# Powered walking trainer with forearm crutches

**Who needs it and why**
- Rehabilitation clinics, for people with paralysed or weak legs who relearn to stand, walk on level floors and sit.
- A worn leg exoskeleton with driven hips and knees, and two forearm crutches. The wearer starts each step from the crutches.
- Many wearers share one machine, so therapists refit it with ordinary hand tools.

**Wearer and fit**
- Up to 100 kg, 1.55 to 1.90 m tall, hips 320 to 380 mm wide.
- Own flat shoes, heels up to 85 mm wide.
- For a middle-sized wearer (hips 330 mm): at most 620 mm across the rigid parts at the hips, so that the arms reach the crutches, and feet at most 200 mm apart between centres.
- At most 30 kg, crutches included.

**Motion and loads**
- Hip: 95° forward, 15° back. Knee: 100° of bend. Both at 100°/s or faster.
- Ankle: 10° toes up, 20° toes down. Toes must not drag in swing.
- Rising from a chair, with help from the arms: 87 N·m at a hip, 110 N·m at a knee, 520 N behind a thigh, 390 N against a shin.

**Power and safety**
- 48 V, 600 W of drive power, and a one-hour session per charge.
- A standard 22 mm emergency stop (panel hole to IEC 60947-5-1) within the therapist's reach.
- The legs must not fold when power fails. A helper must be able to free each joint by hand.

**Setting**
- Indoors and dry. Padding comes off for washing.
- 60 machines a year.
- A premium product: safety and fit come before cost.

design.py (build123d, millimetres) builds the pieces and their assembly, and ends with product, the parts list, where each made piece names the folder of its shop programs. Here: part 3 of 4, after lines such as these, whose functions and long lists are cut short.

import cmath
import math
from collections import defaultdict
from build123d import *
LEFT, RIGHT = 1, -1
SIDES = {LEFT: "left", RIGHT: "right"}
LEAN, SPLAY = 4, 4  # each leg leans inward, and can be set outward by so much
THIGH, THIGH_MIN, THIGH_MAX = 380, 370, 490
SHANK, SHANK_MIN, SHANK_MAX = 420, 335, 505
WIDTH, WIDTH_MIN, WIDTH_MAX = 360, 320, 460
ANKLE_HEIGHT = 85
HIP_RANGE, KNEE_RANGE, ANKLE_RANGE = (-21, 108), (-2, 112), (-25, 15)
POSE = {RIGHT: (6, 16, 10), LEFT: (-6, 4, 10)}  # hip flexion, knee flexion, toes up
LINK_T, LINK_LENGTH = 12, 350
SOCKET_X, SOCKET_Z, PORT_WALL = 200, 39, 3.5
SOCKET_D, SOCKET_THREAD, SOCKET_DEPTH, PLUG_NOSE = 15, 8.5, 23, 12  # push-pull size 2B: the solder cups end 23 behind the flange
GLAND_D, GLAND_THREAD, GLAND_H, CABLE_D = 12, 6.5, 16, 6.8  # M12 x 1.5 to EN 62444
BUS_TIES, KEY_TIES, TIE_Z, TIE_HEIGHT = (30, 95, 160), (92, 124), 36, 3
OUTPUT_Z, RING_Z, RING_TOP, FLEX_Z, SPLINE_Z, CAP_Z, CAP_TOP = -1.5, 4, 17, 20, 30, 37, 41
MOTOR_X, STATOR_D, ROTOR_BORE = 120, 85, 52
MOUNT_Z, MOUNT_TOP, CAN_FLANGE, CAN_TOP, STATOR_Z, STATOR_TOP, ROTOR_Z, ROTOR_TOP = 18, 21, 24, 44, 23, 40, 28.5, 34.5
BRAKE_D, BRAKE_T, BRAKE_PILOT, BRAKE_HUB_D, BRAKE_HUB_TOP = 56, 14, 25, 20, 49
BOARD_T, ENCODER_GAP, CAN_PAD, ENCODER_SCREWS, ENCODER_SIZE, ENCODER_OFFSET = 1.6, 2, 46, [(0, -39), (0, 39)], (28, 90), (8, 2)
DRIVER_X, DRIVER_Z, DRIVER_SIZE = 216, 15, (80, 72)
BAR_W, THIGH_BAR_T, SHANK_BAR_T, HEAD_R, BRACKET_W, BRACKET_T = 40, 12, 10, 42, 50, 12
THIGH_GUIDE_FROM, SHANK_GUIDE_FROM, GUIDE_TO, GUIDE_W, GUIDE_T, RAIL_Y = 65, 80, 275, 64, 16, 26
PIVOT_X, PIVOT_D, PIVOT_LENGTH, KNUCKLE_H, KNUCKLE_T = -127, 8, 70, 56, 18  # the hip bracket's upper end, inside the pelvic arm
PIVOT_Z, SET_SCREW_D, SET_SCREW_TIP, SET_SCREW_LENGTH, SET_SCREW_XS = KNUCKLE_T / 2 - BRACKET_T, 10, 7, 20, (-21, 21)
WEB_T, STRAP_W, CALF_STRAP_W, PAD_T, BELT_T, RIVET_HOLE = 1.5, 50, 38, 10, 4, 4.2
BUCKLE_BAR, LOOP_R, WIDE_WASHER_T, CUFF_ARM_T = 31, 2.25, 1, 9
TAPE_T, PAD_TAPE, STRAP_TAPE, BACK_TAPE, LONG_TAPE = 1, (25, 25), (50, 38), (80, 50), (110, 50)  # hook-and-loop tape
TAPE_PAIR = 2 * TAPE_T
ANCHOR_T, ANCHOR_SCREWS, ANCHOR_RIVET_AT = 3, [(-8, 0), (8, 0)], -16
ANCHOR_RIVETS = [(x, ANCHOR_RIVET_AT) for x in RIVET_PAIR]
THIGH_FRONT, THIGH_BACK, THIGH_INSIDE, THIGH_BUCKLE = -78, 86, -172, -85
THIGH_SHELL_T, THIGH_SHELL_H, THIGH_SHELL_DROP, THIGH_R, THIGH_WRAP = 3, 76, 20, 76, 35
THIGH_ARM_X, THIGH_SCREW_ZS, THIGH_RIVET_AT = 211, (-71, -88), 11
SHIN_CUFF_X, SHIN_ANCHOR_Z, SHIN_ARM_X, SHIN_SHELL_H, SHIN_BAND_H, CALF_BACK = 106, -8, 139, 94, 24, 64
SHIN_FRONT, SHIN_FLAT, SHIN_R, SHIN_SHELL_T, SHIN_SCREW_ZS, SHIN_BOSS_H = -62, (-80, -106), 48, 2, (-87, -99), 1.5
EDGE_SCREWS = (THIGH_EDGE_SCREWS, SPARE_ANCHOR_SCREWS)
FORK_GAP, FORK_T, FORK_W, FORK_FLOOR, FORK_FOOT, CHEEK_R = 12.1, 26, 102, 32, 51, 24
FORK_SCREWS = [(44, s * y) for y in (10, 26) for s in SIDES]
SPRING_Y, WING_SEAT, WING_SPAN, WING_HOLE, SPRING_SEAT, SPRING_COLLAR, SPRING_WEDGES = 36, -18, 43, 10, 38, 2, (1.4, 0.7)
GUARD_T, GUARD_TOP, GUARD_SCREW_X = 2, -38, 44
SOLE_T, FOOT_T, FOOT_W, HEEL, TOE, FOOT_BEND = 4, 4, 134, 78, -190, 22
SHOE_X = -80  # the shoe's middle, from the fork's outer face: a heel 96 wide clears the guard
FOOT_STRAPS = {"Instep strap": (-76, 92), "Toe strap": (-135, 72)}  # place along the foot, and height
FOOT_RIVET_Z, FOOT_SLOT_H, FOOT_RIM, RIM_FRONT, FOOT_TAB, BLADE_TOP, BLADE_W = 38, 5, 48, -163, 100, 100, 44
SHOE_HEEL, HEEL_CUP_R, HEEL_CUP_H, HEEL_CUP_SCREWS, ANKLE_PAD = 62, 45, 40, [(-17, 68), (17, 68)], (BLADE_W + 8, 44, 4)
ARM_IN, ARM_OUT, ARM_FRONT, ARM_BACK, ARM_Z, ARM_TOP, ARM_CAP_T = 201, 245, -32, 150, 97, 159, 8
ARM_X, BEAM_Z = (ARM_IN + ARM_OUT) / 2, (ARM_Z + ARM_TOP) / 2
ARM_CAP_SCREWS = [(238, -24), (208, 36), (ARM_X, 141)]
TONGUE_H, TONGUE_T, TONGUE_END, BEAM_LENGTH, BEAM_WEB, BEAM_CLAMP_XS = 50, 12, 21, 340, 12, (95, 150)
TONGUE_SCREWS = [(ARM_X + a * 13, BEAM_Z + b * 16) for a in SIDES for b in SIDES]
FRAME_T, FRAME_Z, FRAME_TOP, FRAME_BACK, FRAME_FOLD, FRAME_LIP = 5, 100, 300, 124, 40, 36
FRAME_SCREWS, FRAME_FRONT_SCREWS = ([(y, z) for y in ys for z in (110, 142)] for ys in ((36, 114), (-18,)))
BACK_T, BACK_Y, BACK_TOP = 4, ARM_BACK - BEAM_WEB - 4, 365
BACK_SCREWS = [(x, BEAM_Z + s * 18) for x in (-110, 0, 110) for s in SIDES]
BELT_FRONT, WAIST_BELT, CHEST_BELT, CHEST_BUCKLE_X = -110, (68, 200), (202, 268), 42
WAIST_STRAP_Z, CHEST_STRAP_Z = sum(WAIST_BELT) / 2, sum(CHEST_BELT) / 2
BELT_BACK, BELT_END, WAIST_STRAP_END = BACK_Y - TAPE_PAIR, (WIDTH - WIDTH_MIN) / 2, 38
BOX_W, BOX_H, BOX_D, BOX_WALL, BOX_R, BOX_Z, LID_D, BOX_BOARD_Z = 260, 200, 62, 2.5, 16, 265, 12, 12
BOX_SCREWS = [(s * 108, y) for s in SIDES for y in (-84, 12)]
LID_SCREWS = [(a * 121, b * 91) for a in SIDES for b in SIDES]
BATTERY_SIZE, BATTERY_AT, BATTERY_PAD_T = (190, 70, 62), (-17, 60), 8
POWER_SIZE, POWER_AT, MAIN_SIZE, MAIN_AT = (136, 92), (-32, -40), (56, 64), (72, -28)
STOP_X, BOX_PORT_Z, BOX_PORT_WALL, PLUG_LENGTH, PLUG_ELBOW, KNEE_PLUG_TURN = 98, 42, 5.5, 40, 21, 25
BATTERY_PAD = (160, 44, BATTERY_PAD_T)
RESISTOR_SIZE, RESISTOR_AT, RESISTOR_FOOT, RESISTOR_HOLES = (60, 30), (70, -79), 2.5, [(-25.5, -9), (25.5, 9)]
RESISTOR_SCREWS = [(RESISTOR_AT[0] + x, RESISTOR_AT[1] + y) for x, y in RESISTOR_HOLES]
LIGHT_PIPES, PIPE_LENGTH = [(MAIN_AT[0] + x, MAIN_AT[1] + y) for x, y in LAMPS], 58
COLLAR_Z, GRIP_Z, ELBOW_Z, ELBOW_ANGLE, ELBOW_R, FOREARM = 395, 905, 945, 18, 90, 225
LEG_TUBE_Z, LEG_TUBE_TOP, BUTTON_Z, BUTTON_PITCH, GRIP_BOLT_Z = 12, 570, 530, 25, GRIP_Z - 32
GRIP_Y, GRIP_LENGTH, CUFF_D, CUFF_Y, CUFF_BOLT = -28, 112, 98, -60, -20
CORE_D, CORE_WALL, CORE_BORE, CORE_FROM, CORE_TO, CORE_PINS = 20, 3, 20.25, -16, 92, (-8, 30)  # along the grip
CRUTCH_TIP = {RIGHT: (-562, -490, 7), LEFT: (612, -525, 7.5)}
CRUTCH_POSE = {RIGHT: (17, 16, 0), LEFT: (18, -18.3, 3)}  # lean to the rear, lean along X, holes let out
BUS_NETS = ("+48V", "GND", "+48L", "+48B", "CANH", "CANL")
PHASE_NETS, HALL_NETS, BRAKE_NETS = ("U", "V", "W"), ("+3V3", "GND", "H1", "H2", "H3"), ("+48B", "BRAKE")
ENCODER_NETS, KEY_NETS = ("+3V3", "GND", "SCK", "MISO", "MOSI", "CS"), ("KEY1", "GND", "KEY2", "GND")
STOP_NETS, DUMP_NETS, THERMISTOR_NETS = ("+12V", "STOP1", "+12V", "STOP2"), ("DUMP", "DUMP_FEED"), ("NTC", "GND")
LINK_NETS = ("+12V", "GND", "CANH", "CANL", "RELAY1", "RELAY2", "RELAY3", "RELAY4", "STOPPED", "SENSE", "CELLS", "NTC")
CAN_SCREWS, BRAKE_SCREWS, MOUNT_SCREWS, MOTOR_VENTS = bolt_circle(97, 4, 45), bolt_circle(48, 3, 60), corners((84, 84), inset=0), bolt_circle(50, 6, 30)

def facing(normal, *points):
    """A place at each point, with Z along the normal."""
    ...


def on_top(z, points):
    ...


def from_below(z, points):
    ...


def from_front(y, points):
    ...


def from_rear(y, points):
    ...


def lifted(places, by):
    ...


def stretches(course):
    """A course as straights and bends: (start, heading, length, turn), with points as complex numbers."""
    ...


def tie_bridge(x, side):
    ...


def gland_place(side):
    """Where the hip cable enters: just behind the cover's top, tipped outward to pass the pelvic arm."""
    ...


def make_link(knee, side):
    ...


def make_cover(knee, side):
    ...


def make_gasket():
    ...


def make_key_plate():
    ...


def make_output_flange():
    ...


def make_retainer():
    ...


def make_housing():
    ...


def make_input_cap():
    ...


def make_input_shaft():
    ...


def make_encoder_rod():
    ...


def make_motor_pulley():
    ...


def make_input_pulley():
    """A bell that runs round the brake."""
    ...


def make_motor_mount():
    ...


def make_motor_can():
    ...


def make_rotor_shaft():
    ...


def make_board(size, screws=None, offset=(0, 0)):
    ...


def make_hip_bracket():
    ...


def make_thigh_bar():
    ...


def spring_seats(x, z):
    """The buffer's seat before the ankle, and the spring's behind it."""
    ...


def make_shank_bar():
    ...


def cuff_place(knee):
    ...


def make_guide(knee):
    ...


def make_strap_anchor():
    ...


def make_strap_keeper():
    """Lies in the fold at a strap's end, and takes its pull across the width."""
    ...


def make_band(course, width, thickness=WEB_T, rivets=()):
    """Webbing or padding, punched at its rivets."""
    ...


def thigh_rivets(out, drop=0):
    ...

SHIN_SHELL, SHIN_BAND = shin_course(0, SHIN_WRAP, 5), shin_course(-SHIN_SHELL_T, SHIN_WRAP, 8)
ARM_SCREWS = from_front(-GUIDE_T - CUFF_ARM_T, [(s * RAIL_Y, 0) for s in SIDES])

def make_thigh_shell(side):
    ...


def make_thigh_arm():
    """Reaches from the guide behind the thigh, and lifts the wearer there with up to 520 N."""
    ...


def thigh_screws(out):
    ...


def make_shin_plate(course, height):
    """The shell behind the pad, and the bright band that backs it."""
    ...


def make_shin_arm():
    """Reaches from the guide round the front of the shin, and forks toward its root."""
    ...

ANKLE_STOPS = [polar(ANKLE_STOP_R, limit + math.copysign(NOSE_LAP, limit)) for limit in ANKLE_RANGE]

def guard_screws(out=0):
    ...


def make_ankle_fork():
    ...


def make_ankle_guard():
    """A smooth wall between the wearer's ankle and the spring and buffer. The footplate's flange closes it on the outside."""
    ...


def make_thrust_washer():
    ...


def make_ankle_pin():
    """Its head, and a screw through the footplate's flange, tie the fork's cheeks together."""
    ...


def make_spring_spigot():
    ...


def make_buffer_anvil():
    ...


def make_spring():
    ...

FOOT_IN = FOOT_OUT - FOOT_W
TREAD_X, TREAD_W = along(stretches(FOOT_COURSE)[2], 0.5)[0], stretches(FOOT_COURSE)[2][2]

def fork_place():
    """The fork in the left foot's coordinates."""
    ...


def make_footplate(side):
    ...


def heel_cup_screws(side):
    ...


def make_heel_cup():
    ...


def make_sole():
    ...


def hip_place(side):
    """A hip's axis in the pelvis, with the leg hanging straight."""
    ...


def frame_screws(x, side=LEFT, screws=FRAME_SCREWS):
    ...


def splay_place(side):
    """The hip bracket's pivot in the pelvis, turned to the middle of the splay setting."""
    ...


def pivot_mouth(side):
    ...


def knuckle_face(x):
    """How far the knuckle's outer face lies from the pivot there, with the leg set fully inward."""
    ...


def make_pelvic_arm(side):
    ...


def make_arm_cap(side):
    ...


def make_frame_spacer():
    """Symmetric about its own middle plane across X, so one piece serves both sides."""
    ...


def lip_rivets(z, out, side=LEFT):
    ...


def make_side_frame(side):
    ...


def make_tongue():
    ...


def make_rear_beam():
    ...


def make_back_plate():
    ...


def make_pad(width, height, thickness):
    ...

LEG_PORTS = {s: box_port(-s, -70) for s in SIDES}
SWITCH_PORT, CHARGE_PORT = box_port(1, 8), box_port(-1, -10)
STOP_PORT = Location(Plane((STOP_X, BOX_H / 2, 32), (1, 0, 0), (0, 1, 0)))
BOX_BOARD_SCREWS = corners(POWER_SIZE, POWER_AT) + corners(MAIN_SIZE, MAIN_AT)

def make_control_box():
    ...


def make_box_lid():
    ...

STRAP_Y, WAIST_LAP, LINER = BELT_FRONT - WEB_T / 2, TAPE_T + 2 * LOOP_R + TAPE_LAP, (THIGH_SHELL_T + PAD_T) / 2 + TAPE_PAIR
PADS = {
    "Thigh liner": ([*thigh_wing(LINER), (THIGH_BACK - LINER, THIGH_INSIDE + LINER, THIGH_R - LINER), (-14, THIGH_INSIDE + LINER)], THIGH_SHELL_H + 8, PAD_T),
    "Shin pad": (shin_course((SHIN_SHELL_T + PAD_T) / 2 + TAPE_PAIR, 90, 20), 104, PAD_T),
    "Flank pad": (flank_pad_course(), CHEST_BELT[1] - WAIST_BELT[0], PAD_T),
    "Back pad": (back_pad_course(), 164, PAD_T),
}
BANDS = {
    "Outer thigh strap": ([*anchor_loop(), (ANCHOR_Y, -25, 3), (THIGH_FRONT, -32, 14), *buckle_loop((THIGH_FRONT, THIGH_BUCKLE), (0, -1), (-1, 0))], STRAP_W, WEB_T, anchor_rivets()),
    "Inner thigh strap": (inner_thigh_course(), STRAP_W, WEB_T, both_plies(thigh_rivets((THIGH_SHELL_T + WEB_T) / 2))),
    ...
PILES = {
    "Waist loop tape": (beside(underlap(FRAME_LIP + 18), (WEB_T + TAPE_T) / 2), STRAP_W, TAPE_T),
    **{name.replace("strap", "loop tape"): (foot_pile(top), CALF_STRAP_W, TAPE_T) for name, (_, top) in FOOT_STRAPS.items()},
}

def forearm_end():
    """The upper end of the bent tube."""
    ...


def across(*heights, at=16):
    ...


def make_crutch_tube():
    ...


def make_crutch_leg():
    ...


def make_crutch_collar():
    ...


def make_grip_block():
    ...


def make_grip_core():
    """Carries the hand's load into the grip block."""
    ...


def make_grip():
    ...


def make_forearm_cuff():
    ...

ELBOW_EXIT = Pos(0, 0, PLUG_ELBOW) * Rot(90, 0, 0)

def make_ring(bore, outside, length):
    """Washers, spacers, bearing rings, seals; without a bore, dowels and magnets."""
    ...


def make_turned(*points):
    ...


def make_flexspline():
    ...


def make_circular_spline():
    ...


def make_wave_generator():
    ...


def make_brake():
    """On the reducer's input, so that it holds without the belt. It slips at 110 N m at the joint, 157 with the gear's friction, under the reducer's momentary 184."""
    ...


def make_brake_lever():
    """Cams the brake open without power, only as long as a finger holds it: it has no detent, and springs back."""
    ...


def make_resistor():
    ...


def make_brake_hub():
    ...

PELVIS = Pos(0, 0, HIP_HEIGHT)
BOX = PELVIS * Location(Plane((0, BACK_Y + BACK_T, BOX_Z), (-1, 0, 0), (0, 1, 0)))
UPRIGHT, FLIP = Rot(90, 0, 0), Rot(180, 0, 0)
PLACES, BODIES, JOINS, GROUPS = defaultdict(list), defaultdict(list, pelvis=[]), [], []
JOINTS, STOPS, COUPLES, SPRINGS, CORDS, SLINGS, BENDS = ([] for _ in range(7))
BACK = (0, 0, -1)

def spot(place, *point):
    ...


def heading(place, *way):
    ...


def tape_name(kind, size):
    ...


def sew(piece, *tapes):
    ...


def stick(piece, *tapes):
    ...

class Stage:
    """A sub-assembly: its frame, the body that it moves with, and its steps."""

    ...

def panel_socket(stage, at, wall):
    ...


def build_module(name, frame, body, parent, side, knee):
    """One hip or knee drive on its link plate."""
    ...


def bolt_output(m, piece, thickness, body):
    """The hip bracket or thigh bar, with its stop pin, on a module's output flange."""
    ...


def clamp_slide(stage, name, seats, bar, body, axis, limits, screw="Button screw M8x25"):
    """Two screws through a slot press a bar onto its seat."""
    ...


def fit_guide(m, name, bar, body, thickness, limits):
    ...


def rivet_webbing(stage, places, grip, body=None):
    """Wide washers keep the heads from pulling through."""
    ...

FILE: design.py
def rivet_fold(stage, places):
    """A keeper slid into a strap's fold, and two rivets through both plies; the places lie on the lower ply."""
    a, b = (p.position for p in places)
    stage.put("Strap keeper", Location(Plane((a + b) / 2, b - a, places[0].z_axis.direction)), (math.copysign(1, a.X - b.X), 0, 0), 50)
    rivet_webbing(stage, lifted(places, 2 * LOOP_R), 10)


def fit_anchor(m, cuff):
    """A strap anchor on the guide's edge; gives the places of its rivets."""
    edge = cuff * Pos(0, -GUIDE_W / 2, 0) * UPRIGHT
    m.put("Strap anchor", edge)
    m.put_all("Button screw M3x8", [edge * p for p in on_top(ANCHOR_T, ANCHOR_SCREWS)])
    return [edge * p for p in on_top(ANCHOR_T + WEB_T, ANCHOR_RIVETS)]


def build_cuff(m):
    """Bands and arms have their course in XY: X to the rear, Y outward."""
    side, name = m.side, SIDES[m.side]
    handed = Rot(0, 0, 90 - 90 * side)
    cuff = cuff_place(m.knee) * handed
    band = cuff * Pos(0, 0, -SHIN_ANCHOR_Z if m.knee else 0) * Location(Plane.YZ)
    arm = Pos(SHIN_ARM_X if m.knee else THIGH_ARM_X, 0, 0) * handed * Location(Plane.YZ)
    front = fit_anchor(m, cuff)
    m.put("Shin arm" if m.knee else "Thigh arm", arm, (0, -1, 0))
    m.put_all("Countersunk M5x20", [arm * p for p in ARM_SCREWS])
    m.put_all("Button screw M3x6", (from_front if side == LEFT else from_rear)(-side * GUIDE_W / 2, EDGE_SCREWS[m.knee]))
    if m.knee:
        m.put("Shin band", arm, (1, 0, 0), 110)
        m.shell = m.put("Shin shell", arm, (1, 0, 0), 110)
        m.put_all("Button screw M4x10", [arm * p for p in facing((1, 0, 0), *[(SHIN_FRONT + SHIN_SHELL_T / 2, z, 0) for z in SHIN_SCREW_ZS])], travel=30)
        tapes = [m.tape(PAD_TAPE, arm * Pos(SHIN_FRONT + SHIN_SHELL_T / 2, sum(SHIN_FLAT) / 2, s * 18) * Rot(0, 90, 0), m.shell, "glue") for s in SIDES]
        stick(m.put("Shin pad", band * Pos(0, 0, side * 29), (1, 0, 0), 110), *tapes)
        strap = m.put("Calf strap", band, in_place="wound")
        hook, pile = m.put_unit([("Calf hook tape", None), ("Calf loop tape", None)], band, in_place="wound")
        sew(strap, hook)
        rear = fit_anchor(m, cuff * Rot(0, 0, 180))
        sew(m.put("Calf flap", band, in_place="wound"), pile)
        rivet_fold(m, rear)
        loop = [(-37, -14, 12), (-50, -10, 15), (-66, 6, 10), (-68, 12, -4), (-64, 4, -17), (-48, -10, -18), (-37, -14, -14)]
        CORDS.append({"d": 2, "finish": "black rubber", "through": [[m.body, spot(m.frame * band, y, z, side * x)] for y, z, x in loop]})
    else:
        level = band * Pos(0, 0, side * THIGH_SHELL_DROP)
        m.shell = m.put(f"Thigh shell {name}", level, (-1, 0, 0), 30)
        m.put_all("Button screw M4x10", [arm * p for p in thigh_screws(-THIGH_SHELL_T / 2)])
        m.put("Inner thigh strap", band, in_place="wound")
        rivet_fold(m, [band * p for p in thigh_rivets(THIGH_SHELL_T / 2 + WEB_T)])
        tape = m.tape(PAD_TAPE, level * Pos(THIGH_BACK - THIGH_SHELL_T / 2, sum(THIGH_SCREW_ZS) / 2, -side * 5) * Rot(0, -90, 0), m.shell, "glue")
        stick(m.put("Thigh liner", level, (-1, 0, 0), 30), tape)
        # The inner strap is threaded through the buckle's ladder lock, and is pulled tight by its tail.
        buckle = m.put("Buckle", band * Location(Plane((THIGH_FRONT - WEB_T / 2, THIGH_BUCKLE, 0), (0, 1, 0), (-1, 0, 0))))
        m.put("Outer thigh strap", band, in_place="threaded", join=(buckle, "sew"))
    rivet_fold(m, front)


def build_foot(shank, side):
    """The shank bar with the sprung ankle and the footplate."""
    name = SIDES[side]
    leg = shank.aside("lower leg", Pos(SHANK, 0, 0), f"{name} shank bar")
    bar = leg.put("Shank bar")
    middle = -SHANK_BAR_T / 2
    leg.put("Ankle bush", join=(bar, "press"))
    for face in (Location(), Pos(0, 0, -SHANK_BAR_T) * FLIP):
        leg.put("Thrust washer", face)
    for piece, seat in zip(("Buffer anvil", "Spring spigot")[::side], spring_seats(WING_SEAT, middle)):
        leg.put(piece, seat, join=(bar, "press"))
    ankle = Pos(0, 0, middle) * Rot(0, 0, -side * POSE[side][2])
    handed = ankle * Rot(90 - 90 * side, 0, 0)
    foot = leg.aside("fork", handed, f"{name} foot")
    fork = foot.put("Ankle fork")
    toe, heel = spring_seats(SPRING_SEAT, 0)
    foot.put("Spring spigot", heel, join=(fork, "press"))
    dowel = foot.put("Dowel 5x16", toe * Pos(0, 0, -8), join=(fork, "press"))
    BENDS.append([foot.put("Toe buffer", toe, join=(dowel, "press")), f"Buffer anvil-{len(PLACES['Buffer anvil'])}"])
    top, bottom = Vector(WING_SEAT + SPRING_COLLAR, side * SPRING_Y, middle), (ankle * Pos(SPRING_SEAT - SPRING_COLLAR, side * SPRING_Y, 0)).position
    spring = leg.put("Heel spring", Location(Plane(top, z_dir=bottom - top)) * Pos(0, 0, SPRING_WEDGES[0]))
    SPRINGS.append({"copy": spring, "from": [leg.body, spot(leg.frame, *top)], "to": [foot.body, spot(leg.frame, *bottom)]})
    leg.fit(foot, (1, 0, 0))
    stops = leg.put_all("Ankle stop pin", [handed * p for p in on_top(-FORK_T / 2, ANKLE_STOPS)], body=foot.body, join=(fork, "press"))
    leg.put("Ankle pin", ankle, BACK, body=foot.body)
    guard = leg.put("Ankle guard", ankle, BACK, body=foot.body)
    for at in guard_screws(GUARD_T):
        leg.put("Button screw M3x8", ankle * at, body=foot.body)
    wall = ankle * Pos(0, 0, -FORK_T / 2 - GUARD_T) * FLIP * Rot(0, 0, 90)
    tapes = [leg.tape(PAD_TAPE, wall * Pos(s * 13, 0, 0), guard, "glue", foot.body) for s in SIDES]  # two, as the pin's head takes the middle of the wall
    stick(leg.put("Ankle pad", wall * Pos(0, 0, TAPE_PAIR), body=foot.body), *tapes)
    floor = ankle * (fork_place().inverse() if side == LEFT else Pos(0, 0, FORK_T / 2) * Rot(0, -90 - LEAN, 0) * Pos(0, 0, -ANKLE_HEIGHT) * Rot(0, 0, 180))
    shoe = leg.aside("shoe", floor, foot.body)
    plate = shoe.put(f"Footplate {name}")
    over = Pos(side * SHOE_X, 0, SOLE_T + FOOT_T)
    cup = shoe.aside("heel", over)
    shell = cup.put("Heel cup")
    cup.put_all("Insert M4", from_below(0, HEEL_CUP_SCREWS), join=(shell, "press"))
    shoe.fit(cup)
    shoe.put_all("Countersunk M4x12", heel_cup_screws(side))
    shoe.put("Sole", Pos(side * TREAD_X, 0, 0), BACK, join=(plate, "glue"))
    tapes = [shoe.tape(LONG_TAPE, over * Pos(0, y, 0) * Rot(0, 0, 90), plate, "glue") for y in (-8, -122)]
    stick(shoe.put("Sensor insole", over * Pos(0, 0, TAPE_PAIR), travel=110), *tapes)
    blade = Location(Plane((side * (FOOT_IN + FOOT_T / 2), 0, BLADE_TOP + 4 - ANKLE_PAD[1] / 2), (0, 1, 0), (side, 0, 0)))
    tape = shoe.tape(PAD_TAPE, blade, plate, "glue")
    stick(shoe.put("Ankle pad", blade * Pos(0, 0, TAPE_PAIR)), tape)
    for piece, (y, high) in FOOT_STRAPS.items():
        at = Pos(0, y, 0) * Rot(0, 0, 90 - 90 * side) * UPRIGHT
        strap = shoe.put(piece, at, in_place="threaded")
        rivet_webbing(shoe, [at * rivet for rivet in lifted(BANDS[piece][3], WEB_T / 2)], 6.5)
        tip = Pos(side * TREAD_X, y, high + WEB_T / 2 + TAPE_T)
        sew(strap, *shoe.put_unit([(piece.replace("strap", "loop tape"), None, at), (tape_name("Hook", STRAP_TAPE), None, tip)], in_place="threaded"))
    leg.fit(shoe, BACK)
    leg.put_all("Button screw M6x16", [ankle * p for p in on_top(FORK_T / 2 + FOOT_T, [(0, 0), *FORK_SCREWS])], body=foot.body)
    limits = [limit - POSE[side][2] for limit in ANKLE_RANGE]
    JOINTS.append({"name": f"{name} ankle", "type": "hinge", "on": leg.body, "moves": foot.body, "at": spot(leg.frame * ankle), "axis": heading(leg.frame, 0, 0, -side), "range": limits})
    STOPS.extend({"joint": f"{name} ankle", "at": limit, "between": [stop, bar]} for limit, stop in zip(limits, stops))
    shank.fit(leg, (1, 0, 0), 260)
    return bar


def build_leg(side):
    name = SIDES[side]
    hip_frame = PELVIS * hip_place(side) * Rot(0, 0, -side * POSE[side][0])
    hip = build_module(f"{name} hip", hip_frame, f"{name} thigh", f"{name} hip bracket", side, False)
    knee = build_module(f"{name} knee", hip_frame * Pos(THIGH, 0, -OUTPUT_Z) * Rot(0, 0, side * POSE[side][1]), f"{name} shank", f"{name} thigh bar", side, True)
    shank_bar = build_foot(knee, side)
    fit_guide(knee, f"{name} shank length", shank_bar, f"{name} shank bar", SHANK_BAR_T, [SHANK_MIN - SHANK, SHANK_MAX - SHANK])
    thigh_bar = bolt_output(knee, "Thigh bar", THIGH_BAR_T, f"{name} thigh bar")
    build_cuff(knee)
    hip.fit(knee, BACK)
    fit_guide(hip, f"{name} thigh length", thigh_bar, f"{name} thigh bar", THIGH_BAR_T, [THIGH_MIN - THIGH, THIGH_MAX - THIGH])
    hip.bracket = bolt_output(hip, "Hip bracket", BRACKET_T, f"{name} hip bracket")
    build_cuff(hip)
    return hip, knee


def hang_leg(half, side, arm, bracket):
    """The hip bracket on its pivot. Two set screws bear on its knuckle against each other: the lower is backed off and the upper driven in, 2.7 degrees outward a millimetre."""
    # The legs are splayed for narrow hips: by 3 degrees at a width of 320, where the longest legs' calf straps then pass 50 apart, and their feet 90.
    splay, lock, pivot = f"{SIDES[side]} splay", f"{SIDES[side]} splay lock", splay_place(side)
    half.put("Hip pivot pin", pivot_mouth(side) * Pos(0, 0, -PIVOT_LENGTH), travel=90, join=(arm, "press"))
    upper, lower = (pivot * Pos(x, 0, knuckle_face(x - SET_SCREW_TIP / 2)) for x in SET_SCREW_XS)
    half.put("Splay screw", upper)
    screw = half.put("Splay screw", lower, body=lock)
    JOINTS.append({"name": lock, "type": "screw", "on": half.body, "moves": lock, "at": spot(half.frame * lower, 0, 0, SET_SCREW_LENGTH / 2), "axis": heading(half.frame * lower, 0, 0, 1),
                   "pitch": 1.5, "range": [0, 360]})
    JOINTS.append({"name": splay, "type": "hinge", "on": half.body, "moves": f"{SIDES[side]} hip bracket", "at": spot(half.frame * pivot), "axis": heading(half.frame * pivot, 0, -1, 0),
                   "range": [0, SPLAY], "after": {lock: 360}, "holds_by": [screw, bracket]})
    STOPS.extend({"joint": splay, "at": limit, "between": [bracket, arm]} for limit in (0, SPLAY))


def build_side(robot, side):
    """A pelvic arm with its leg, slid into the rear beam."""
    name = SIDES[side]
    half = Stage(f"{name} side", PELVIS, f"{name} hip frame")
    arm = half.put(f"Pelvic arm {name}")
    hip, knee = build_leg(side)
    half.fit(hip, BACK)
    hang_leg(half, side, arm, hip.bracket)
    half.put(f"Arm cap {name}")
    half.put_all("Cap screw M4x10", on_top(ARM_TOP + ARM_CAP_T - 4.5, [(side * x, y) for x, y in ARM_CAP_SCREWS]))
    half.put("Frame spacer", Pos(side * (ARM_IN + WIDTH / 2 + FRAME_T) / 2, 0, 0), (-side, 0, 0))
    half.put(f"Side frame {name}", way=(-side, 0, 0))
    half.put_all("Button screw M5x30", frame_screws(WIDTH / 2, side))
    half.put_all("Button screw M5x16", frame_screws(WIDTH / 2, side, FRAME_FRONT_SCREWS))
    tongue = half.put("Width tongue", Location(Plane((0, ARM_BACK, BEAM_Z), (side, 0, 0), (0, 1, 0))))
    half.put_all("Cap screw M6x16", from_rear(ARM_BACK + TONGUE_T - 6.5, [(side * x, z) for x, z in TONGUE_SCREWS]))
    robot.fit(half, (side, 0, 0), 200)
    clamp_slide(robot, f"{name} hip width", from_rear(ARM_BACK + TONGUE_T, [(side * x, BEAM_Z) for x in BEAM_CLAMP_XS]), tongue, half.body, (side, 0, 0),
                [(WIDTH_MIN - WIDTH) / 2, (WIDTH_MAX - WIDTH) / 2])
    return hip, knee


def build_box():
    b = Stage("control box", BOX, "pelvis")
    b.case = b.put("Control box")
    b.put_all("Insert M4", from_below(0, BOX_SCREWS), join=(b.case, "press"))
    b.put_all("Insert M3", on_top(BOX_BOARD_Z, BOX_BOARD_SCREWS) + on_top(BOX_D, LID_SCREWS), join=(b.case, "press"))
    behind = BOX.inverse() * PELVIS
    b.plate = b.put("Back plate", behind * Pos(0, BACK_Y + BACK_T, 0) * UPRIGHT)
    b.put_all("Countersunk M4x12", from_below(-BACK_T, BOX_SCREWS))
    b.resistor = b.put("Braking resistor", Pos(*RESISTOR_AT))
    b.put_all("Cap screw M3x6", on_top(RESISTOR_FOOT, RESISTOR_SCREWS))
    b.power, b.main = b.put("Power board", Pos(*POWER_AT, BOX_BOARD_Z)), b.put("Main board", Pos(*MAIN_AT, BOX_BOARD_Z))
    b.put_all("Cap screw M3x6", on_top(BOX_BOARD_Z + BOARD_T, BOX_BOARD_SCREWS))
    b.sockets = {side: panel_socket(b, at, BOX_PORT_WALL) for side, at in LEG_PORTS.items()}
    for piece, nut, at, travel in (("Stop button", "Stop button nut", STOP_PORT, 45), ("Power switch", "Switch nut", SWITCH_PORT, 30), ("Charge socket", "Charge socket nut", CHARGE_PORT, 20)):
        b.put(piece, at)
        b.put(nut, at * Pos(0, 0, -BOX_WALL) * FLIP, travel=travel)
    b.battery = b.put("Battery", Pos(*BATTERY_AT, BOX_WALL))
    lid = b.aside("lid", Pos(0, 0, BOX_D))
    shell = lid.put("Box lid")
    lid.put("Battery pad", Pos(*BATTERY_AT, LID_D - BOX_WALL - BATTERY_PAD_T), BACK, join=(shell, "glue"))
    lid.put_all("Light pipe", on_top(LID_D, LIGHT_PIPES), join=(shell, "glue"))
    b.fit(lid)
    b.put_all("Cap screw M3x12", on_top(BOX_D + LID_D - 5.5, LID_SCREWS))
    return b


def build_belt(robot):
    """Each wing goes with its side frame. Its rear end holds to the back plate by hook-and-loop tape, and is peeled off and laid on again when the width is set."""
    plate, straps = robot.box.plate, {}
    buckle = robot.put("Buckle", Pos(CHEST_BUCKLE_X, BELT_FRONT - WEB_T, CHEST_STRAP_Z) * UPRIGHT)
    for side, name in SIDES.items():
        frame, handed, wings = f"{name} hip frame", Rot(0, 90 - 90 * side, 0), {}
        for piece, z in (("Waist belt", WAIST_STRAP_Z), ("Chest belt", CHEST_STRAP_Z)):
            inward = Pos(side * (STRAP_TAPE[0] - BACK_TAPE[0] + 10) / 2, 0, TAPE_T)
            hook, loop = robot.put_unit([(tape_name("Hook", BACK_TAPE), None), (tape_name("Loop", STRAP_TAPE), None, inward)], Pos(side * (BELT_END + BACK_TAPE[0] / 2), BACK_Y, z) * UPRIGHT)
            JOINS.append([hook, plate, "glue"])
            wings[z] = robot.put(piece, Pos(0, 0, z) * handed, body=frame, in_place="wound")
            sew(wings[z], loop)
        chest = robot.put(f"Chest strap {name}", Pos(0, 0, CHEST_STRAP_Z), in_place="threaded", join=(buckle, "sew") if side == LEFT else None)
        straps[side] = robot.put(f"Waist strap {name}", Pos(0, 0, WAIST_STRAP_Z), in_place="wound")
        SLINGS.extend([band, "pelvis", frame] for band in (chest, straps[side], *wings.values()))
        heads = [p for z in wings for p in lip_rivets(z, FRAME_T / 2 + WEB_T, side)]
        robot.put_all("Wide washer", [p * FLIP for p in lifted(heads, -WEB_T - FRAME_T - BELT_T)], travel=20, body=frame)
        rivet_webbing(robot, heads, 12.5, frame)
        tapes = [robot.tape(PAD_TAPE, Pos(side * (WIDTH / 2 - BELT_T), 10, z) * Rot(0, -90 * side, 0), wing, "sew", frame) for z, wing in wings.items()]
        stick(robot.put("Flank pad", Pos(0, 0, (WAIST_BELT[0] + CHEST_BELT[1]) / 2) * handed, (-1, 0, 0), 40, frame), *tapes)
    lap = Pos(WAIST_STRAP_END - LONG_TAPE[0] / 2 - 2, BELT_FRONT - WAIST_LAP + TAPE_T, WAIST_STRAP_Z) * UPRIGHT
    pile, hook = robot.put_unit([("Waist loop tape", None, Pos(0, 0, WAIST_STRAP_Z)), (tape_name("Hook", LONG_TAPE), None, lap)], in_place="wound")
    sew(straps[LEFT], pile)
    sew(straps[RIGHT], hook)
    tapes = [robot.tape(PAD_TAPE, Pos(0, BACK_Y, BACK_TOP - down) * UPRIGHT, plate, "glue") for down in (16, 48)]
    stick(robot.put("Back pad", Location(Plane.YZ), (-1, 0, 0)), *tapes)


def build_crutch(side):
    back, out, let_out = CRUTCH_POSE[side]
    c = Stage(f"{SIDES[side]} crutch", Pos(*CRUTCH_TIP[side]) * Rot(0, out, 0) * Rot(-back, 0, 0) * Pos(0, 0, let_out * BUTTON_PITCH), "pelvis")
    tube = c.put("Crutch tube")
    block = c.put("Grip block", Pos(0, 0, GRIP_Z), BACK, GRIP_Z - COLLAR_Z + 30)
    c.put("Crutch collar", Pos(0, 0, COLLAR_Z), BACK, join=(tube, "glue"))
    c.put("Forearm cuff", forearm_end())
    for at in (across(GRIP_BOLT_Z)[0], forearm_end() * across(CUFF_BOLT)[0]):
        c.put("Button screw M5x40", at)
        c.put("Lock nut M5", at * Pos(0, 0, -32) * FLIP)
    hand = Pos(0, GRIP_Y, GRIP_Z) * UPRIGHT
    c.put("Grip core", hand, join=(block, "glue"))
    grip = c.put("Grip", hand, travel=110)
    for at, outer in zip(across(*CORE_PINS, at=-15), (block, grip)):
        c.put("Spring pin", hand * at, join=(outer, "press"))
    c.put("Step button", hand * Pos(0, 0, GRIP_LENGTH - 18), join=(grip, "press"))
    lower = c.aside("leg", Pos(0, 0, -let_out * BUTTON_PITCH))
    leg = lower.put("Crutch leg")
    lower.put("Snap button", Pos(0, 0, BUTTON_Z), travel=90)
    lower.put("Crutch tip", way=BACK, join=(leg, "press"))
    c.fit(lower, BACK, LEG_TUBE_TOP - COLLAR_Z + 20)
    return c


def build_robot():
    robot = Stage("robot", PELVIS, "pelvis")
    robot.put("Rear beam", Location(Plane((0, ARM_BACK, BEAM_Z), (-1, 0, 0), (0, 1, 0))))
    robot.box = build_box()
    robot.fit(robot.box, BACK)
    robot.put_all("Countersunk M4x12", from_front(BACK_Y, BACK_SCREWS))
    robot.sides = {side: build_side(robot, side) for side in SIDES}
    build_belt(robot)
    robot.plugs = {}
    for side, (hip, knee) in robot.sides.items():
        # The knee cable leaves along the thigh and a little outward, so that plug and cable stay above the seat when the wearer sits.
        at = hip.frame * hip.rear * Rot(0, 0, 90)
        robot.plugs[hip.rear_socket] = robot.put("Thigh plug", PELVIS.inverse() * at, travel=20, body=hip.body), at * ELBOW_EXIT
        # The hip cable leaves the box sideways and runs forward, so that a backrest meets only the lid.
        for body, socket, at in (("pelvis", robot.box.sockets[side], BOX * LEG_PORTS[side]), (knee.body, knee.rear_socket, knee.frame * knee.rear)):
            robot.plugs[socket] = robot.put("Leg plug", PELVIS.inverse() * at, travel=20, body=body), at
        robot.fit(build_crutch(side), (0, -1, 0), 200)
    return robot


def copies(piece, shape):
    return [place * shape for place in PLACES[piece]]


# ---------------------------------------------------------------- Parts list

HARD, PLAIN, SHEET, SILVER, BLACK = "aluminium 7075-T6", "aluminium 6061-T6", "aluminium 5052-H32", "aluminium", "#1d1e24 fabric"
MADE = {
    (HARD, SILVER): ["Thigh link left", "Thigh link right", "Shank link left", "Shank link right", "Output flange", "Bearing retainer", "Joint housing", "Input cap", "Hip bracket",
                     "Thigh bar", "Shank bar", "Thigh arm", "Shin arm", "Ankle fork", "Spring spigot", "Buffer anvil", "Width tongue", "Footplate left", "Footplate right"],
    (PLAIN, SILVER): ["Motor mount", "Motor can", "Motor pulley", "Input pulley", "Thigh guide", "Pelvic arm left", "Pelvic arm right", "Arm cap left", "Arm cap right", "Frame spacer", "Rear beam",
                      "Back plate", "Crutch tube", "Crutch leg", "Crutch collar", "Grip block", "Grip core"],
    (PLAIN, "dark grey anodised aluminium"): ["Shank guide"],
    (SHEET, SILVER): ["Shin band", "Side frame left", "Side frame right", "Strap keeper"],
    (SHEET, "#1d1e24 paint"): ["Key plate", "Strap anchor", "Thigh shell left", "Thigh shell right", "Shin shell"],
    ("stainless steel 303", "stainless steel"): ["Input shaft", "Rotor shaft", "Ankle pin"],
    ("spring steel", "steel"): ["Heel spring"],
    ("brass C360", "brass"): ["Encoder rod"],
    ("PA12", "#a8281f paint"): ["Thigh cover left", "Thigh cover right", "Shank cover left", "Shank cover right"],
    ("PA12", "black plastic"): ["Control box", "Box lid", "Heel cup"],
    ("PA12", "#8d989b plastic"): ["Forearm cuff", "Ankle guard"],
    ("acetal (POM)", "black plastic"): ["Grip", "Thrust washer"],
    ("rubber NR", "black rubber"): ["Sole"],
    ("foam", "black foam"): ["Cover gasket", "Battery pad", "Ankle pad", *PADS],
    ("fabric", BLACK): list(BANDS),
    ("FR4", "green"): ["Driver board", "Encoder board", "Power board", "Main board"],
}
SCREWS = {f"{kind} M{size}": f"{standard} M{size}" for kind, standard, sizes in (
    ("Cap screw", "ISO4762", "3x6 3x10 3x12 3x16 4x10 4x12 4x20 5x16 6x16"),
    ("Button screw", "ISO7380", "3x6 3x8 3x16 3x22 4x10 5x16 5x30 5x40 6x16 8x20 8x25"),
    ("Countersunk", "ISO10642", "3x8 3x10 4x12 5x20")) for size in sizes.split()}
# Cap screws are of class 12.9, and dowels are hardened. Every screw goes in with threadlocker, which also seals the holes of the grease room; the M8 setting screws have a nylon patch.
# The encoder magnets are magnetised across their diameter, and the ball bearings are sealed, with C3 play.
STANDARD = {
    **SCREWS, "Washer M4": "ISO7089 M4", "Washer M8": "ISO7089 M8", "Lock nut M5": "ISO7040 M5", "Key nut": "ISO4035 M6x0.5", "Charge socket nut": "ISO4035 M8x1",
    "Dowel 4x16": "ISO2338 4x16", "Dowel 5x12": "ISO2338 5x12", "Dowel 5x16": "ISO2338 5x16", "Insert M3": "INSERT M3x6", "Insert M4": "INSERT M4x8",
    "Rivet 4x6.5": "RIVET 4x6.5", "Rivet 4x10": "RIVET 4x10", "Rivet 4x12.5": "RIVET 4x12.5", "Encoder magnet": "MAGNET 5x2", "Cap O-ring": "ORING 83.4x1", "Charge socket": "JACK 5.5x2.1",
    **{f"Bearing {size} {ring}": f"BEARING {size}" for size in (6800, 6801) for ring in ("inner", "outer")},
}


def unit(name, material, finish, grams, *threads, **more):
    return {"bought": name, "material": material, "finish": finish, "grams": grams, "threads": list(threads), **more}


def thread(male, d, pitch, z0, z1, x=0, y=0):
    return {"male": male, "d": d, "pitch": pitch, "from": [x, y, z0], "to": [x, y, z1]}


REDUCER = "strain wave reducer set CSD-25-100-2A with the big bore, 100:1, 47 N m rated, 110 N m peak, 184 N m momentary"
MOTOR = "frameless brushless motor kit 85 x 17 with Hall sensors, 48 V 150 W, 0.45 N m at 3.3 A, 1.2 N m peak, 3000 rpm"
BRAKE = "spring-applied brake 56 x 14 for a 12 mm shaft, with a spring-return hand release lever, 48 V 8 W, 1.1 N m"
MAIN_BEARING = "crossed roller bearing RB7013UU, 70 x 100 x 13"
TAPE = "hook-and-loop fastener tape"
TAPES = {tape_name(kind, size): size for kind, sizes in (("Hook", (PAD_TAPE, STRAP_TAPE, BACK_TAPE, LONG_TAPE)), ("Loop", (PAD_TAPE, STRAP_TAPE, LONG_TAPE))) for size in sizes}
UNITS = {
    "Flexspline": unit(REDUCER, "steel", "steel", 45), "Circular spline": unit(REDUCER, "steel", "steel", 120), "Wave generator": unit(REDUCER, "steel", "steel", 75),
    "Motor stator": unit(MOTOR, "steel", "copper", 180), "Motor rotor": unit(MOTOR, "steel", "steel", 30),
    "Main bearing inner": unit(MAIN_BEARING, "steel", "steel", 160), "Main bearing outer": unit(MAIN_BEARING, "steel", "steel", 190),
    "Brake": unit(BRAKE, "steel", "blackened steel", 180, *[thread(False, 3, 0.5, CAP_TOP, CAP_TOP + 8, x, y) for x, y in BRAKE_SCREWS]), "Brake hub": unit(BRAKE, "steel", "steel", 9),
    "Brake lever": unit(BRAKE, "steel", "zinc steel", 9),
    "Braking resistor": unit("aluminium-housed braking resistor 10 ohm 50 W, 1250 J in 5 s, with leads", "aluminium", "aluminium", 45),
    "Light pipe": unit("flanged light pipe 3 x 58", "PC", "clear", 0.5),
    **{name: unit(TAPE, "fabric", BLACK, round(0.0003 * size[0] * size[1], 1)) for name, size in TAPES.items()},
    "Calf hook tape": unit(TAPE, "fabric", BLACK, 1.6), "Calf loop tape": unit(TAPE, "fabric", BLACK, 1.6),
    **{name: unit(TAPE, "fabric", BLACK, round(0.0003 * width * sum(s[2] for s in stretches(course)), 1)) for name, (course, width, _) in PILES.items()},
    "Spring pin": unit("slotted spring pin 4 x 30 to ISO 8752", "spring steel", "blackened steel", 1.9),

    "Output seal": unit("lip seal 80 x 88 x 3, NBR", "rubber NBR", "black rubber", 5),
    "Wave washer": unit("wave washer 17 x 20.6, 0.5 fitted, 1.5 free", "spring steel", "steel", 0.4),
    "Motor wave washer": unit("wave washer 15 x 18.6, 0.5 fitted, 1.3 free", "spring steel", "steel", 0.2),
    "Wide washer": unit("wide washer 4.3 x 12 x 1 to ISO 7093", "stainless steel", "stainless steel", 0.8),
    "Stop pin": unit("hardened dowel pin 6 m6 x 16 to ISO 8734, 60 HRC", "hardened steel", "steel", 3.5),
    "Ankle stop pin": unit("hardened dowel pin 6 m6 x 26 to ISO 8734, 60 HRC", "hardened steel", "steel", 5.8),
    "Hip pivot pin": unit("hardened dowel pin 8 m6 x 70 to ISO 8734, 60 HRC", "hardened steel", "steel", 27.6),
    "Splay screw": unit("flat-point set screw M10 x 20 to ISO 4026, with a nylon patch", "steel", "zinc steel", 9, thread(True, SET_SCREW_D, 1.5, 0, SET_SCREW_LENGTH)),
    "Toothed belt": unit("toothed belt HTD 415-5M-9", "rubber CR", "black rubber", 14),
    "Toe buffer": unit("urethane buffer 20 x 32, 90 Shore A, 250 N/mm", "TPU", "black rubber", 12),
    "Thermal pad": unit("self-adhesive thermal pad 20 x 50 x 3.5", "rubber", "grey rubber", 8),
    **{f"Spacer {length}": unit(f"round spacer 3.2 x 6 x {length}", "aluminium", "aluminium", round(0.055 * length, 1)) for length in (3, 10, 17)},
    "Ankle bush": unit("steel-backed PTFE plain bearing 12 x 14 x 10, 140 MPa", "steel", "bronze", 3),
    "Jog key": unit("metal push button M6, 24 V 0.1 A, with leads", "stainless steel", "chrome", 3, thread(True, 6, 0.5, 0, -12)),
    "Leg socket": unit("keyed push-pull panel socket size 2B, 6 pins, 12 A", "brass", "chrome", 15, thread(True, SOCKET_D, 1, 0, -SOCKET_THREAD)),
    "Socket nut": unit("panel nut M15 x 1", "brass", "chrome", 2, thread(False, SOCKET_D, 1, 0, 2.5)),
    "Leg plug": unit("keyed push-pull plug size 2B, 6 pins, 12 A", "brass", "blackened steel", 27),
    "Cable gland": unit("EMC cable gland M12 x 1.5 for 3.5 to 7 mm", "brass", "chrome", 11, thread(True, GLAND_D, 1.5, 0, -GLAND_THREAD)),
    "Gland nut": unit("panel nut M12 x 1.5", "brass", "chrome", 2, thread(False, GLAND_D, 1.5, 0, 2.8)),
    "Thigh plug": unit("keyed push-pull elbow plug size 2B, outlet square to its key, 6 pins, 12 A", "brass", "blackened steel", 38),
    "Stop button": unit("emergency stop button 22 mm, latching, 2 NC, 60 V 2 A", "PC", "red plastic", 45, thread(True, 22, 1, 0, -12)),
    "Stop button nut": unit("panel nut M22 x 1", "PA6", "black plastic", 2, thread(False, 22, 1, 0, 4)),
    "Power switch": unit("latching metal push switch 16 mm, 60 V 2 A", "stainless steel", "chrome", 14, thread(True, 16, 1, 0, -12)),
    "Switch nut": unit("panel nut M16 x 1", "brass", "chrome", 3, thread(False, 16, 1, 0, 3)),
    "Battery": unit("lithium-ion battery pack 13S2P, 48 V 6.7 Ah, 313 Wh, 20 A, with BMS protection and thermistor", "PVC", "blue plastic", 1400),
    "Buckle": unit("side-release buckle for 50 mm webbing", "acetal (POM)", "#2a2c35 plastic", 32),
    "Sensor insole": unit("wireless force-sensing insole with its own cell", "TPU", "dark grey rubber", 70),
    "Step button": unit("wireless bar-end push button for a 26 mm bore, in a ribbed rubber sleeve, with its own coin cell", "rubber", "white plastic", 12),
    "Snap button": unit("double snap button 6 mm for 18 mm tube", "spring steel", "steel", 4, flexible=True),
    "Crutch tip": unit("rubber crutch tip for 18 mm tube", "rubber NR", "dark grey rubber", 40),
}



HIP_CABLE, KNEE_CABLE = 400, 540
HIP_LOOP = [(225, 170, 205), (268, 115, 225), (278, 55, 200), (268, 25, 140)]
KNEE_LOOP = {RIGHT: [(-45, 100, 80), (50, 170, 95), (165, 170, 30)], LEFT: [(-40, 115, 25), (60, 200, 20), (170, 180, 5)]}  # down the link, to the rear, outward
SIGNAL_COLOURS = ("red", "black", "yellow", "green", "blue", "white", "orange", "grey", "brown", "violet", "pink", "white")


def end(copy, by, place, at, out, row=(0, 1, 0), **more):
    return {"on": copy, "by": by, "at": spot(place, *at), "out": heading(place, *out), "row": heading(place, *row), **more}


def header(board, ref, **more):
    return {"board": board, "ref": ref, **more}


def socket_pins(socket, place):
    return end(socket, "solder", place, (0, 0, -SOCKET_DEPTH), BACK, (1, 0, 0), pitch=1.8)


def bridge_tie(m, x, side, d):
    place = m.frame * tie_bridge(x, side)
    return {"tie": m.cover, "at": spot(place, 0, 0, -TIE_HEIGHT - d / 2), "along": heading(place, 1, 0, 0)}


def bus_wires(drives):
    power = [("AWG18 PTFE", colour, 3.15 * drives) for colour in ("red", "black")]
    return power + [("AWG22 PTFE", colour, amps * drives) for colour, amps in (("orange", 0.05), ("violet", 0.17), ("yellow", 0.02), ("green", 0.02))]


def signals(nets, amps=0.02):
    return [("AWG28 PTFE", colour, amps) for colour in SIGNAL_COLOURS[:len(nets)]]


def led(frame, *way):
    """A run whose points are given in that frame."""
    return [spot(frame, *step) if isinstance(step, tuple) else step for step in way]


def harness(name, after, frame, a, b, way, nets, wires, holds=None, cover=None):
    """Pin for pin from end a to end b."""
    via = led(frame, "a", *way, "b")
    return {"name": name, "after": after, "ends": {"a": a, "b": b}, "holds": holds or {}, "runs": [{"via": via, "cover": cover} if cover else via],
            "wires": [[net, f"a.{pin}", f"b.{pin}", f"{size} {colour}", amps] for pin, (net, (size, colour, amps)) in enumerate(zip(nets, wires), 1)]}


def bus_header(m, side):
    return header(m.driver, "J2" if side == LEFT else "J1", keyed="both bus headers carry the same nets")


def module_harnesses(m):
    f, rear, inside = m.frame, m.side, m.last_inside
    leads = MOTOR_X + STATOR_D / 2
    tape = {"tape": {"by": "tape", "on": m.can, "at": spot(f, MOTOR_X - 14, -32, CAN_TOP + 1.3), "along": heading(f, 1, 0, 0)}}
    out = [
        harness(f"{m.name} phases", inside, f, end(m.stator, "lead", f, (leads, -4, 27), (1, 0, 0), pitch=1.8), header(m.driver, "J3"), [46, (172, -4, 34), (180, -4, 45)],
                PHASE_NETS, [("AWG22 silicone", colour, 3.3) for colour in ("yellow", "green", "blue")]),
        harness(f"{m.name} Hall sensors", inside, f, end(m.stator, "lead", f, (leads, 6, 27), (1, 0, 0), pitch=0.9), header(m.driver, "J4"), [36, (178, 9, 33)], HALL_NETS, signals(HALL_NETS)),
        harness(f"{m.name} joint encoder", inside, f, header(m.encoders[0], "J1"), header(m.driver, "J5", keyed="by the lead's length"), [85, "tape", 134, (165, -26, 47), (204, -24, 49), (217, -30, 40)],
                (*ENCODER_NETS[:5], "CS>CS_JOINT"), signals(ENCODER_NETS), tape, "twisted"),
        harness(f"{m.name} motor encoder", inside, f, header(m.encoders[1], "J1"), header(m.driver, "J6", keyed="by the lead's length"), [72, (182, -31, 46)],
                (*ENCODER_NETS[:5], "CS>CS_MOTOR"), signals(ENCODER_NETS), cover="twisted"),
        harness(f"{m.name} rear socket", m.last_in_cover, f, socket_pins(m.rear_socket, f * m.rear), bus_header(m, rear), [100, (203, 10 * rear, 40), (222, 8 * rear, 42), (240, 20 * rear, 52)],
                BUS_NETS, bus_wires(1), cover="twisted"),
        {"name": f"{m.name} keys", "after": m.last_in_cover,
         "ends": {**{f"key{k}": end(key, "lead", f * at, (0, 0, -12), BACK, (1, 0, 0), pitch=1) for k, (key, at) in enumerate(zip(m.keys, m.key_places), 1)},
                  "driver": header(m.driver, "J8" if m.side == LEFT else "J9")},
         "holds": {f"tie{k}": bridge_tie(m, x, -rear, 2) for k, x in enumerate(KEY_TIES, 1)},
         "runs": [led(f, "key1", 55, (60, -42 * rear, 36), "tie1"), led(f, "key2", 34, (75, -44 * rear, 32), "tie1"), led(f, "tie1", 33, "tie2", 145, (180, -46 * rear, 36), (226, -38 * rear, 42), "driver")],
         "wires": [[net, f"key{k // 2 + 1}.{k % 2 + 1}", f"driver.{k + 1}", f"AWG28 PTFE {colour}", 0.01] for k, (net, colour) in enumerate(zip(KEY_NETS, ("white", "black", "blue", "black")))]},
    ]
    # The brake's leads leave under the pulley's rim, and are taped to the link plate before the motor goes over them.
    tapes = {name: {"by": "tape", "on": on, "at": spot(f, *at), "along": heading(f, 1, 0, 0)}
             for name, on, at in (("cap", m.cap, (39, 0, CAP_TOP + 1)), ("upper", m.link, (76, -25, LINK_T + 1)), ("lower", m.link, (156, -21, LINK_T + 1)))}
    out.append(harness(f"{m.name} brake", m.last_in_reducer, f, end(m.brake, "lead", f, (BRAKE_D / 2, 0, CAP_TOP + 1), (1, 0, 0), pitch=1.2), header(m.driver, "J7", after=inside),
                       [11, "cap", 62, (54, -6, 36), (64, -22, 20), "upper", 81, "lower", 62, (172, -19, 16), (175, -18, 28), (181, -17, 36)],
                       BRAKE_NETS, [("AWG24 PTFE", colour, 0.17) for colour in ("red", "violet")], tapes))
    return out


def box_harnesses(b):
    def pins(copy, port, depth, pitch):
        return end(copy, "solder", BOX * port, (0, 0, -depth), BACK, (1, 0, 0), pitch=pitch)

    def to_power(name, a, ref, way, nets, wires, cover="twisted", **more):
        return harness(name, b.battery, BOX, a, header(b.power, ref, **more), way, nets, wires, cover=cover)

    def pairs(size, amps, *colours):
        return [(size, colour, amps) for colour in colours]

    cells = end(b.battery, "lead", BOX, (-40, BATTERY_AT[1] - BATTERY_SIZE[1] / 2, 56), (0, -1, 0), (1, 0, 0), pitch=4)
    thermistor = end(b.battery, "lead", BOX, (-66, BATTERY_AT[1] - BATTERY_SIZE[1] / 2, 40), (0, -1, 0), (1, 0, 0), pitch=1)
    resistor = end(b.resistor, "lead", BOX, (RESISTOR_AT[0] - 14, RESISTOR_AT[1], 14), (0, 0, 1), pitch=4)
    legs = {LEFT: ("J4", [50, (-88, -70, 50)]), RIGHT: ("J5", [105, (70, -66, 46), (34, -68, 52)])}
    return [
        to_power("battery lead", cells, "J1", [100, (-52, -6, 60), (-76, -20, 64)], ("GND", "BAT"), pairs("AWG14 silicone", 13.6, "black", "red"), None),
        to_power("thermistor lead", thermistor, "J9", [40, (-62, 4, 37)], THERMISTOR_NETS, signals(THERMISTOR_NETS)),
        to_power("resistor lead", resistor, "J8", [105, (46, -82, 38), (6, -82, 52)], DUMP_NETS, pairs("AWG18 silicone", 2.2, "white", "red"), None),
        to_power("switch lead", pins("Power switch-1", SWITCH_PORT, 22, 5), "J2", [105, (44, -20, 44)], ("TO_SWITCH", "+48L"), pairs("AWG24", 0.4, "red", "orange")),
        to_power("stop lead", pins("Stop button-1", STOP_PORT, 36, 4), "J3", [145, (94, 24, 34), (70, 10, 48), (36, -6, 46)], STOP_NETS, pairs("AWG24", 0.09, "red", "yellow", "red", "white")),
        to_power("charge lead", pins("Charge socket-1", CHARGE_PORT, 13, 3), "J7", [65, (-100, -24, 44), (-90, -40, 46)], ("CHARGE", "GND"), pairs("AWG22 silicone", 2, "red", "black")),
        to_power("board link", header(b.main, "J1"), "J6", [50, (38, -43, 38)], LINK_NETS, signals(LINK_NETS, 0.1)),
        *[to_power(f"{SIDES[side]} box socket", socket_pins(b.sockets[side], BOX * LEG_PORTS[side]), ref, way, (f"+48V>+48V_{SIDES[side].upper()}", *BUS_NETS[1:]), bus_wires(2), keyed="by the lead's length")
          for side, (ref, way) in legs.items()],
    ]


def leg_cable(drives):
    """A screened polyurethane cable from end a to end b, with two power cores, a logic core, a brake core and a twisted CAN pair."""
    cores = [[net, str(pin), str(pin), colour + " 1 mm2" * (amps > 1), amps] for pin, (net, (_, colour, amps)) in enumerate(zip(BUS_NETS, bus_wires(drives)), 1)]
    return {"kind": "6x0.34 screened robot cable", "d": CABLE_D, "from": "a", "to": "b", "cores": cores}


def plug_end(robot, socket):
    plug, at = robot.plugs[socket]
    return end(socket, "push-pull 6", at, (0, 0, PLUG_LENGTH), (0, 0, 1), drawn=plug, amps=12, mm2=1)


def hip_cable(robot, hip):
    """Plugged into the box, and clamped in the thigh cover's gland. Its jacket ends there; its crimped cores are threaded through, put into their housing, and run on to the driver."""
    f, rear, gland, cable = hip.frame, hip.side, hip.frame * gland_place(hip.side), leg_cable(2)
    plug, inward = plug_end(robot, robot.box.sockets[rear]), heading(gland, *BACK)
    return {"name": f"{hip.name} cable", "after": hip.last_in_cover,
            "ends": {"a": {**plug, "after": plug["drawn"]}, "b": {"on": hip.gland, "by": "strip", "at": spot(gland, 0, 0, -GLAND_THREAD), "along": inward},
                     "driver": {**bus_header(hip, -rear), "fitted_in_place": True}},
            "holds": {"gland": {"by": hip.gland, "at": spot(gland, 0, 0, GLAND_H / 2), "along": inward}, **{f"tie{k}": bridge_tie(hip, x, rear, 5) for k, x in enumerate(BUS_TIES, 1)}},
            "runs": [led(PELVIS, "a", HIP_CABLE, *[(rear * x, y, z) for x, y, z in HIP_LOOP], "gland", GLAND_H / 2 + GLAND_THREAD, "b"),
                     {"via": led(f, "b", 114, (-45, 24 * rear, 32), (-8, 52 * rear, 34), "tie1", 67, "tie2", 67, "tie3", 145, (188, 34 * rear, 51), (232, -4 * rear, 54), "driver"), "cover": "twisted"}],
            "cables": [cable],
            "wires": [[net, f"b.{pin}", f"driver.{pin}", f"{1 if amps > 1 else 0.34} mm2 {colour.split()[0]}", amps] for net, _, pin, colour, amps in cable["cores"]]}


def knee_cable(robot, hip, knee):
    loop = [(x, knee.side * y, SOCKET_Z + swing) for x, y, swing in KNEE_LOOP[knee.side]]
    return {"name": f"{knee.name} cable", "ends": {"a": plug_end(robot, hip.rear_socket), "b": plug_end(robot, knee.rear_socket)},
            "runs": [led(knee.frame, "a", KNEE_CABLE, *loop, "b")], "cables": [leg_cable(1)]}


def harnesses(robot, modules):
    out = box_harnesses(robot.box) + [h for m in modules for h in module_harnesses(m)]
    for hip, knee in robot.sides.values():
        out += [hip_cable(robot, hip), knee_cable(robot, hip, knee)]
    return out


def gait():
    """Two steps on the level, then each leg lifted as for a stair."""
    def pose(left, right, seconds):
        angles = {f"{SIDES[side]} {joint}": angle - rest for side, leg in ((LEFT, left), (RIGHT, right)) for joint, angle, rest in zip(("hip", "knee", "ankle"), leg, POSE[side])}
        return {"move": angles, "seconds": seconds}
    swing, strike, stance, push, stair = (32, 60, 3), (20, 4, -6), (8, 18, 10), (-10, 8, 14), (72, 88, 3)
    return [pose(swing, stance, 0.8), pose(strike, push, 0.7), pose(stance, swing, 0.8), pose(push, strike, 0.7),
            pose(stair, stance, 1.1), pose(stance, stance, 0.9), pose(stance, stair, 0.9), pose(POSE[LEFT], POSE[RIGHT], 0.9)]


def tree(joints, body="pelvis"):
    """The joints from the pelvis outward."""
    return [found for joint in joints if joint["on"] == body for found in (joint, *tree(joints, joint["moves"]))]


if __name__ == "__main__":
    robot = build_robot()
    modules = [m for leg in robot.sides.values() for m in leg]
    assembly = Compound(children=[
        *copies("Thigh link left", make_link(False, LEFT)),  # Thigh link left
        *copies("Thigh link right", make_link(False, RIGHT)),  # Thigh link right
        *copies("Shank link left", make_link(True, LEFT)),  # Shank link left
        *copies("Shank link right", make_link(True, RIGHT)),  # Shank link right
        *copies("Thigh cover left", make_cover(False, LEFT)),  # Thigh cover left
        *copies("Shank cover left", make_cover(True, LEFT)),  # Shank cover left
        *copies("Pelvic arm left", make_pelvic_arm(LEFT)),  # Pelvic arm left
        *copies("Arm cap left", make_arm_cap(LEFT)),  # Arm cap left
        *copies("Side frame left", make_side_frame(LEFT)),  # Side frame left
        *copies("Thigh shell left", make_thigh_shell(LEFT)),  # Thigh shell left
        *copies("Footplate left", make_footplate(LEFT)),  # Footplate left
        *copies("Thigh cover right", make_cover(False, RIGHT)),  # Thigh cover right
        *copies("Shank cover right", make_cover(True, RIGHT)),  # Shank cover right
        *copies("Pelvic arm right", make_pelvic_arm(RIGHT)),  # Pelvic arm right
        *copies("Arm cap right", make_arm_cap(RIGHT)),  # Arm cap right
        *copies("Side frame right", make_side_frame(RIGHT)),  # Side frame right
        *copies("Thigh shell right", make_thigh_shell(RIGHT)),  # Thigh shell right
        *copies("Footplate right", make_footplate(RIGHT)),  # Footplate right
        *copies("Key plate", make_key_plate()),  # Key plate
        *copies("Output flange", make_output_flange()),  # Output flange
        *copies("Input cap", make_input_cap()),  # Input cap
        *copies("Input shaft", make_input_shaft()),  # Input shaft
        *copies("Encoder rod", make_encoder_rod()),  # Encoder rod
        *copies("Motor mount", make_motor_mount()),  # Motor mount
        *copies("Motor can", make_motor_can()),  # Motor can
        *copies("Rotor shaft", make_rotor_shaft()),  # Rotor shaft
        *copies("Hip bracket", make_hip_bracket()),  # Hip bracket
        *copies("Thigh bar", make_thigh_bar()),  # Thigh bar
        *copies("Shank bar", make_shank_bar()),  # Shank bar
        *copies("Strap anchor", make_strap_anchor()),  # Strap anchor
        *copies("Strap keeper", make_strap_keeper()),  # Strap keeper
        *copies("Thigh arm", make_thigh_arm()),  # Thigh arm
        *copies("Shin arm", make_shin_arm()),  # Shin arm
        *copies("Ankle fork", make_ankle_fork()),  # Ankle fork
        *copies("Ankle pin", make_ankle_pin()),  # Ankle pin
        *copies("Thrust washer", make_thrust_washer()),  # Thrust washer
        *copies("Ankle guard", make_ankle_guard()),  # Ankle guard
        *copies("Spring spigot", make_spring_spigot()),  # Spring spigot
        *copies("Buffer anvil", make_buffer_anvil()),  # Buffer anvil
        *copies("Heel cup", make_heel_cup()),  # Heel cup
        *copies("Ankle pad", make_pad(*ANKLE_PAD)),  # Ankle pad
        *copies("Sole", make_sole()),  # Sole
        *copies("Frame spacer", make_frame_spacer()),  # Frame spacer
        *copies("Rear beam", make_rear_beam()),  # Rear beam
        *copies("Back plate", make_back_plate()),  # Back plate
        *copies("Control box", make_control_box()),  # Control box
        *copies("Box lid", make_box_lid()),  # Box lid
        *copies("Crutch tube", make_crutch_tube()),  # Crutch tube
        *copies("Crutch leg", make_crutch_leg()),  # Crutch leg
        *copies("Crutch collar", make_crutch_collar()),  # Crutch collar
        *copies("Grip block", make_grip_block()),  # Grip block
        *copies("Grip core", make_grip_core()),  # Grip core
        *copies("Grip", make_grip()),  # Grip
        *copies("Forearm cuff", make_forearm_cuff()),  # Forearm cuff
        *copies("Cover gasket", make_gasket()),  # Cover gasket
        *copies("Bearing retainer", make_retainer()),  # Bearing retainer
        *copies("Joint housing", make_housing()),  # Joint housing
        *copies("Width tongue", make_tongue()),  # Width tongue
        *copies("Motor pulley", make_motor_pulley()),  # Motor pulley
        *copies("Input pulley", make_input_pulley()),  # Input pulley
        *copies("Shin shell", make_shin_plate(SHIN_SHELL, SHIN_SHELL_H)),  # Shin shell
        *copies("Shin band", make_shin_plate(SHIN_BAND, SHIN_BAND_H)),  # Shin band
        *copies("Thigh guide", make_guide(False)),  # Thigh guide
        *copies("Shank guide", make_guide(True)),  # Shank guide
        *copies("Back pad", make_band(*PADS["Back pad"])),  # Back pad
        *copies("Flank pad", make_band(*PADS["Flank pad"])),  # Flank pad
        *copies("Battery pad", make_pad(*BATTERY_PAD)),  # Battery pad
        *copies("Heel spring", make_spring()),  # Heel spring
        *copies("Driver board", make_board(DRIVER_SIZE)),  # Driver board
        *copies("Encoder board", make_board(ENCODER_SIZE, ENCODER_SCREWS, ENCODER_OFFSET)),  # Encoder board
        *copies("Power board", make_board(POWER_SIZE)),  # Power board
        *copies("Main board", make_board(MAIN_SIZE)),  # Main board
        *copies("Outer thigh strap", make_band(*BANDS["Outer thigh strap"])),  # Outer thigh strap
        *copies("Inner thigh strap", make_band(*BANDS["Inner thigh strap"])),  # Inner thigh strap
        *copies("Thigh liner", make_band(*PADS["Thigh liner"])),  # Thigh liner
        *copies("Shin pad", make_band(*PADS["Shin pad"])),  # Shin pad
        *copies("Calf strap", make_band(*BANDS["Calf strap"])),  # Calf strap
        *copies("Calf flap", make_band(*BANDS["Calf flap"])),  # Calf flap
        *copies("Waist belt", make_band(*BANDS["Waist belt"])),  # Waist belt
        *copies("Chest belt", make_band(*BANDS["Chest belt"])),  # Chest belt
        *copies("Chest strap left", make_band(*BANDS["Chest strap left"])),  # Chest strap left
        *copies("Chest strap right", make_band(*BANDS["Chest strap right"])),  # Chest strap right
        *copies("Waist strap left", make_band(*BANDS["Waist strap left"])),  # Waist strap left
        *copies("Waist strap right", make_band(*BANDS["Waist strap right"])),  # Waist strap right
        *copies("Instep strap", make_band(*BANDS["Instep strap"])),  # Instep strap
        *copies("Toe strap", make_band(*BANDS["Toe strap"])),  # Toe strap
        *copies("Flexspline", make_flexspline()),  # Flexspline
        *copies("Circular spline", make_circular_spline()),  # Circular spline
        *copies("Wave generator", make_wave_generator()),  # Wave generator
        *copies("Brake", make_brake()),  # Brake
        *copies("Brake hub", make_brake_hub()),  # Brake hub
        *copies("Brake lever", make_brake_lever()),  # Brake lever
        *copies("Braking resistor", make_resistor()),  # Braking resistor
        *copies("Light pipe", make_turned((0, -PIPE_LENGTH), (3, -PIPE_LENGTH), (3, 0), (4.5, 0), (4.5, 1, 0.5), (0, 1))),  # Light pipe
        *copies("Spring pin", make_ring(2.4, 4.02, 30)),  # Spring pin
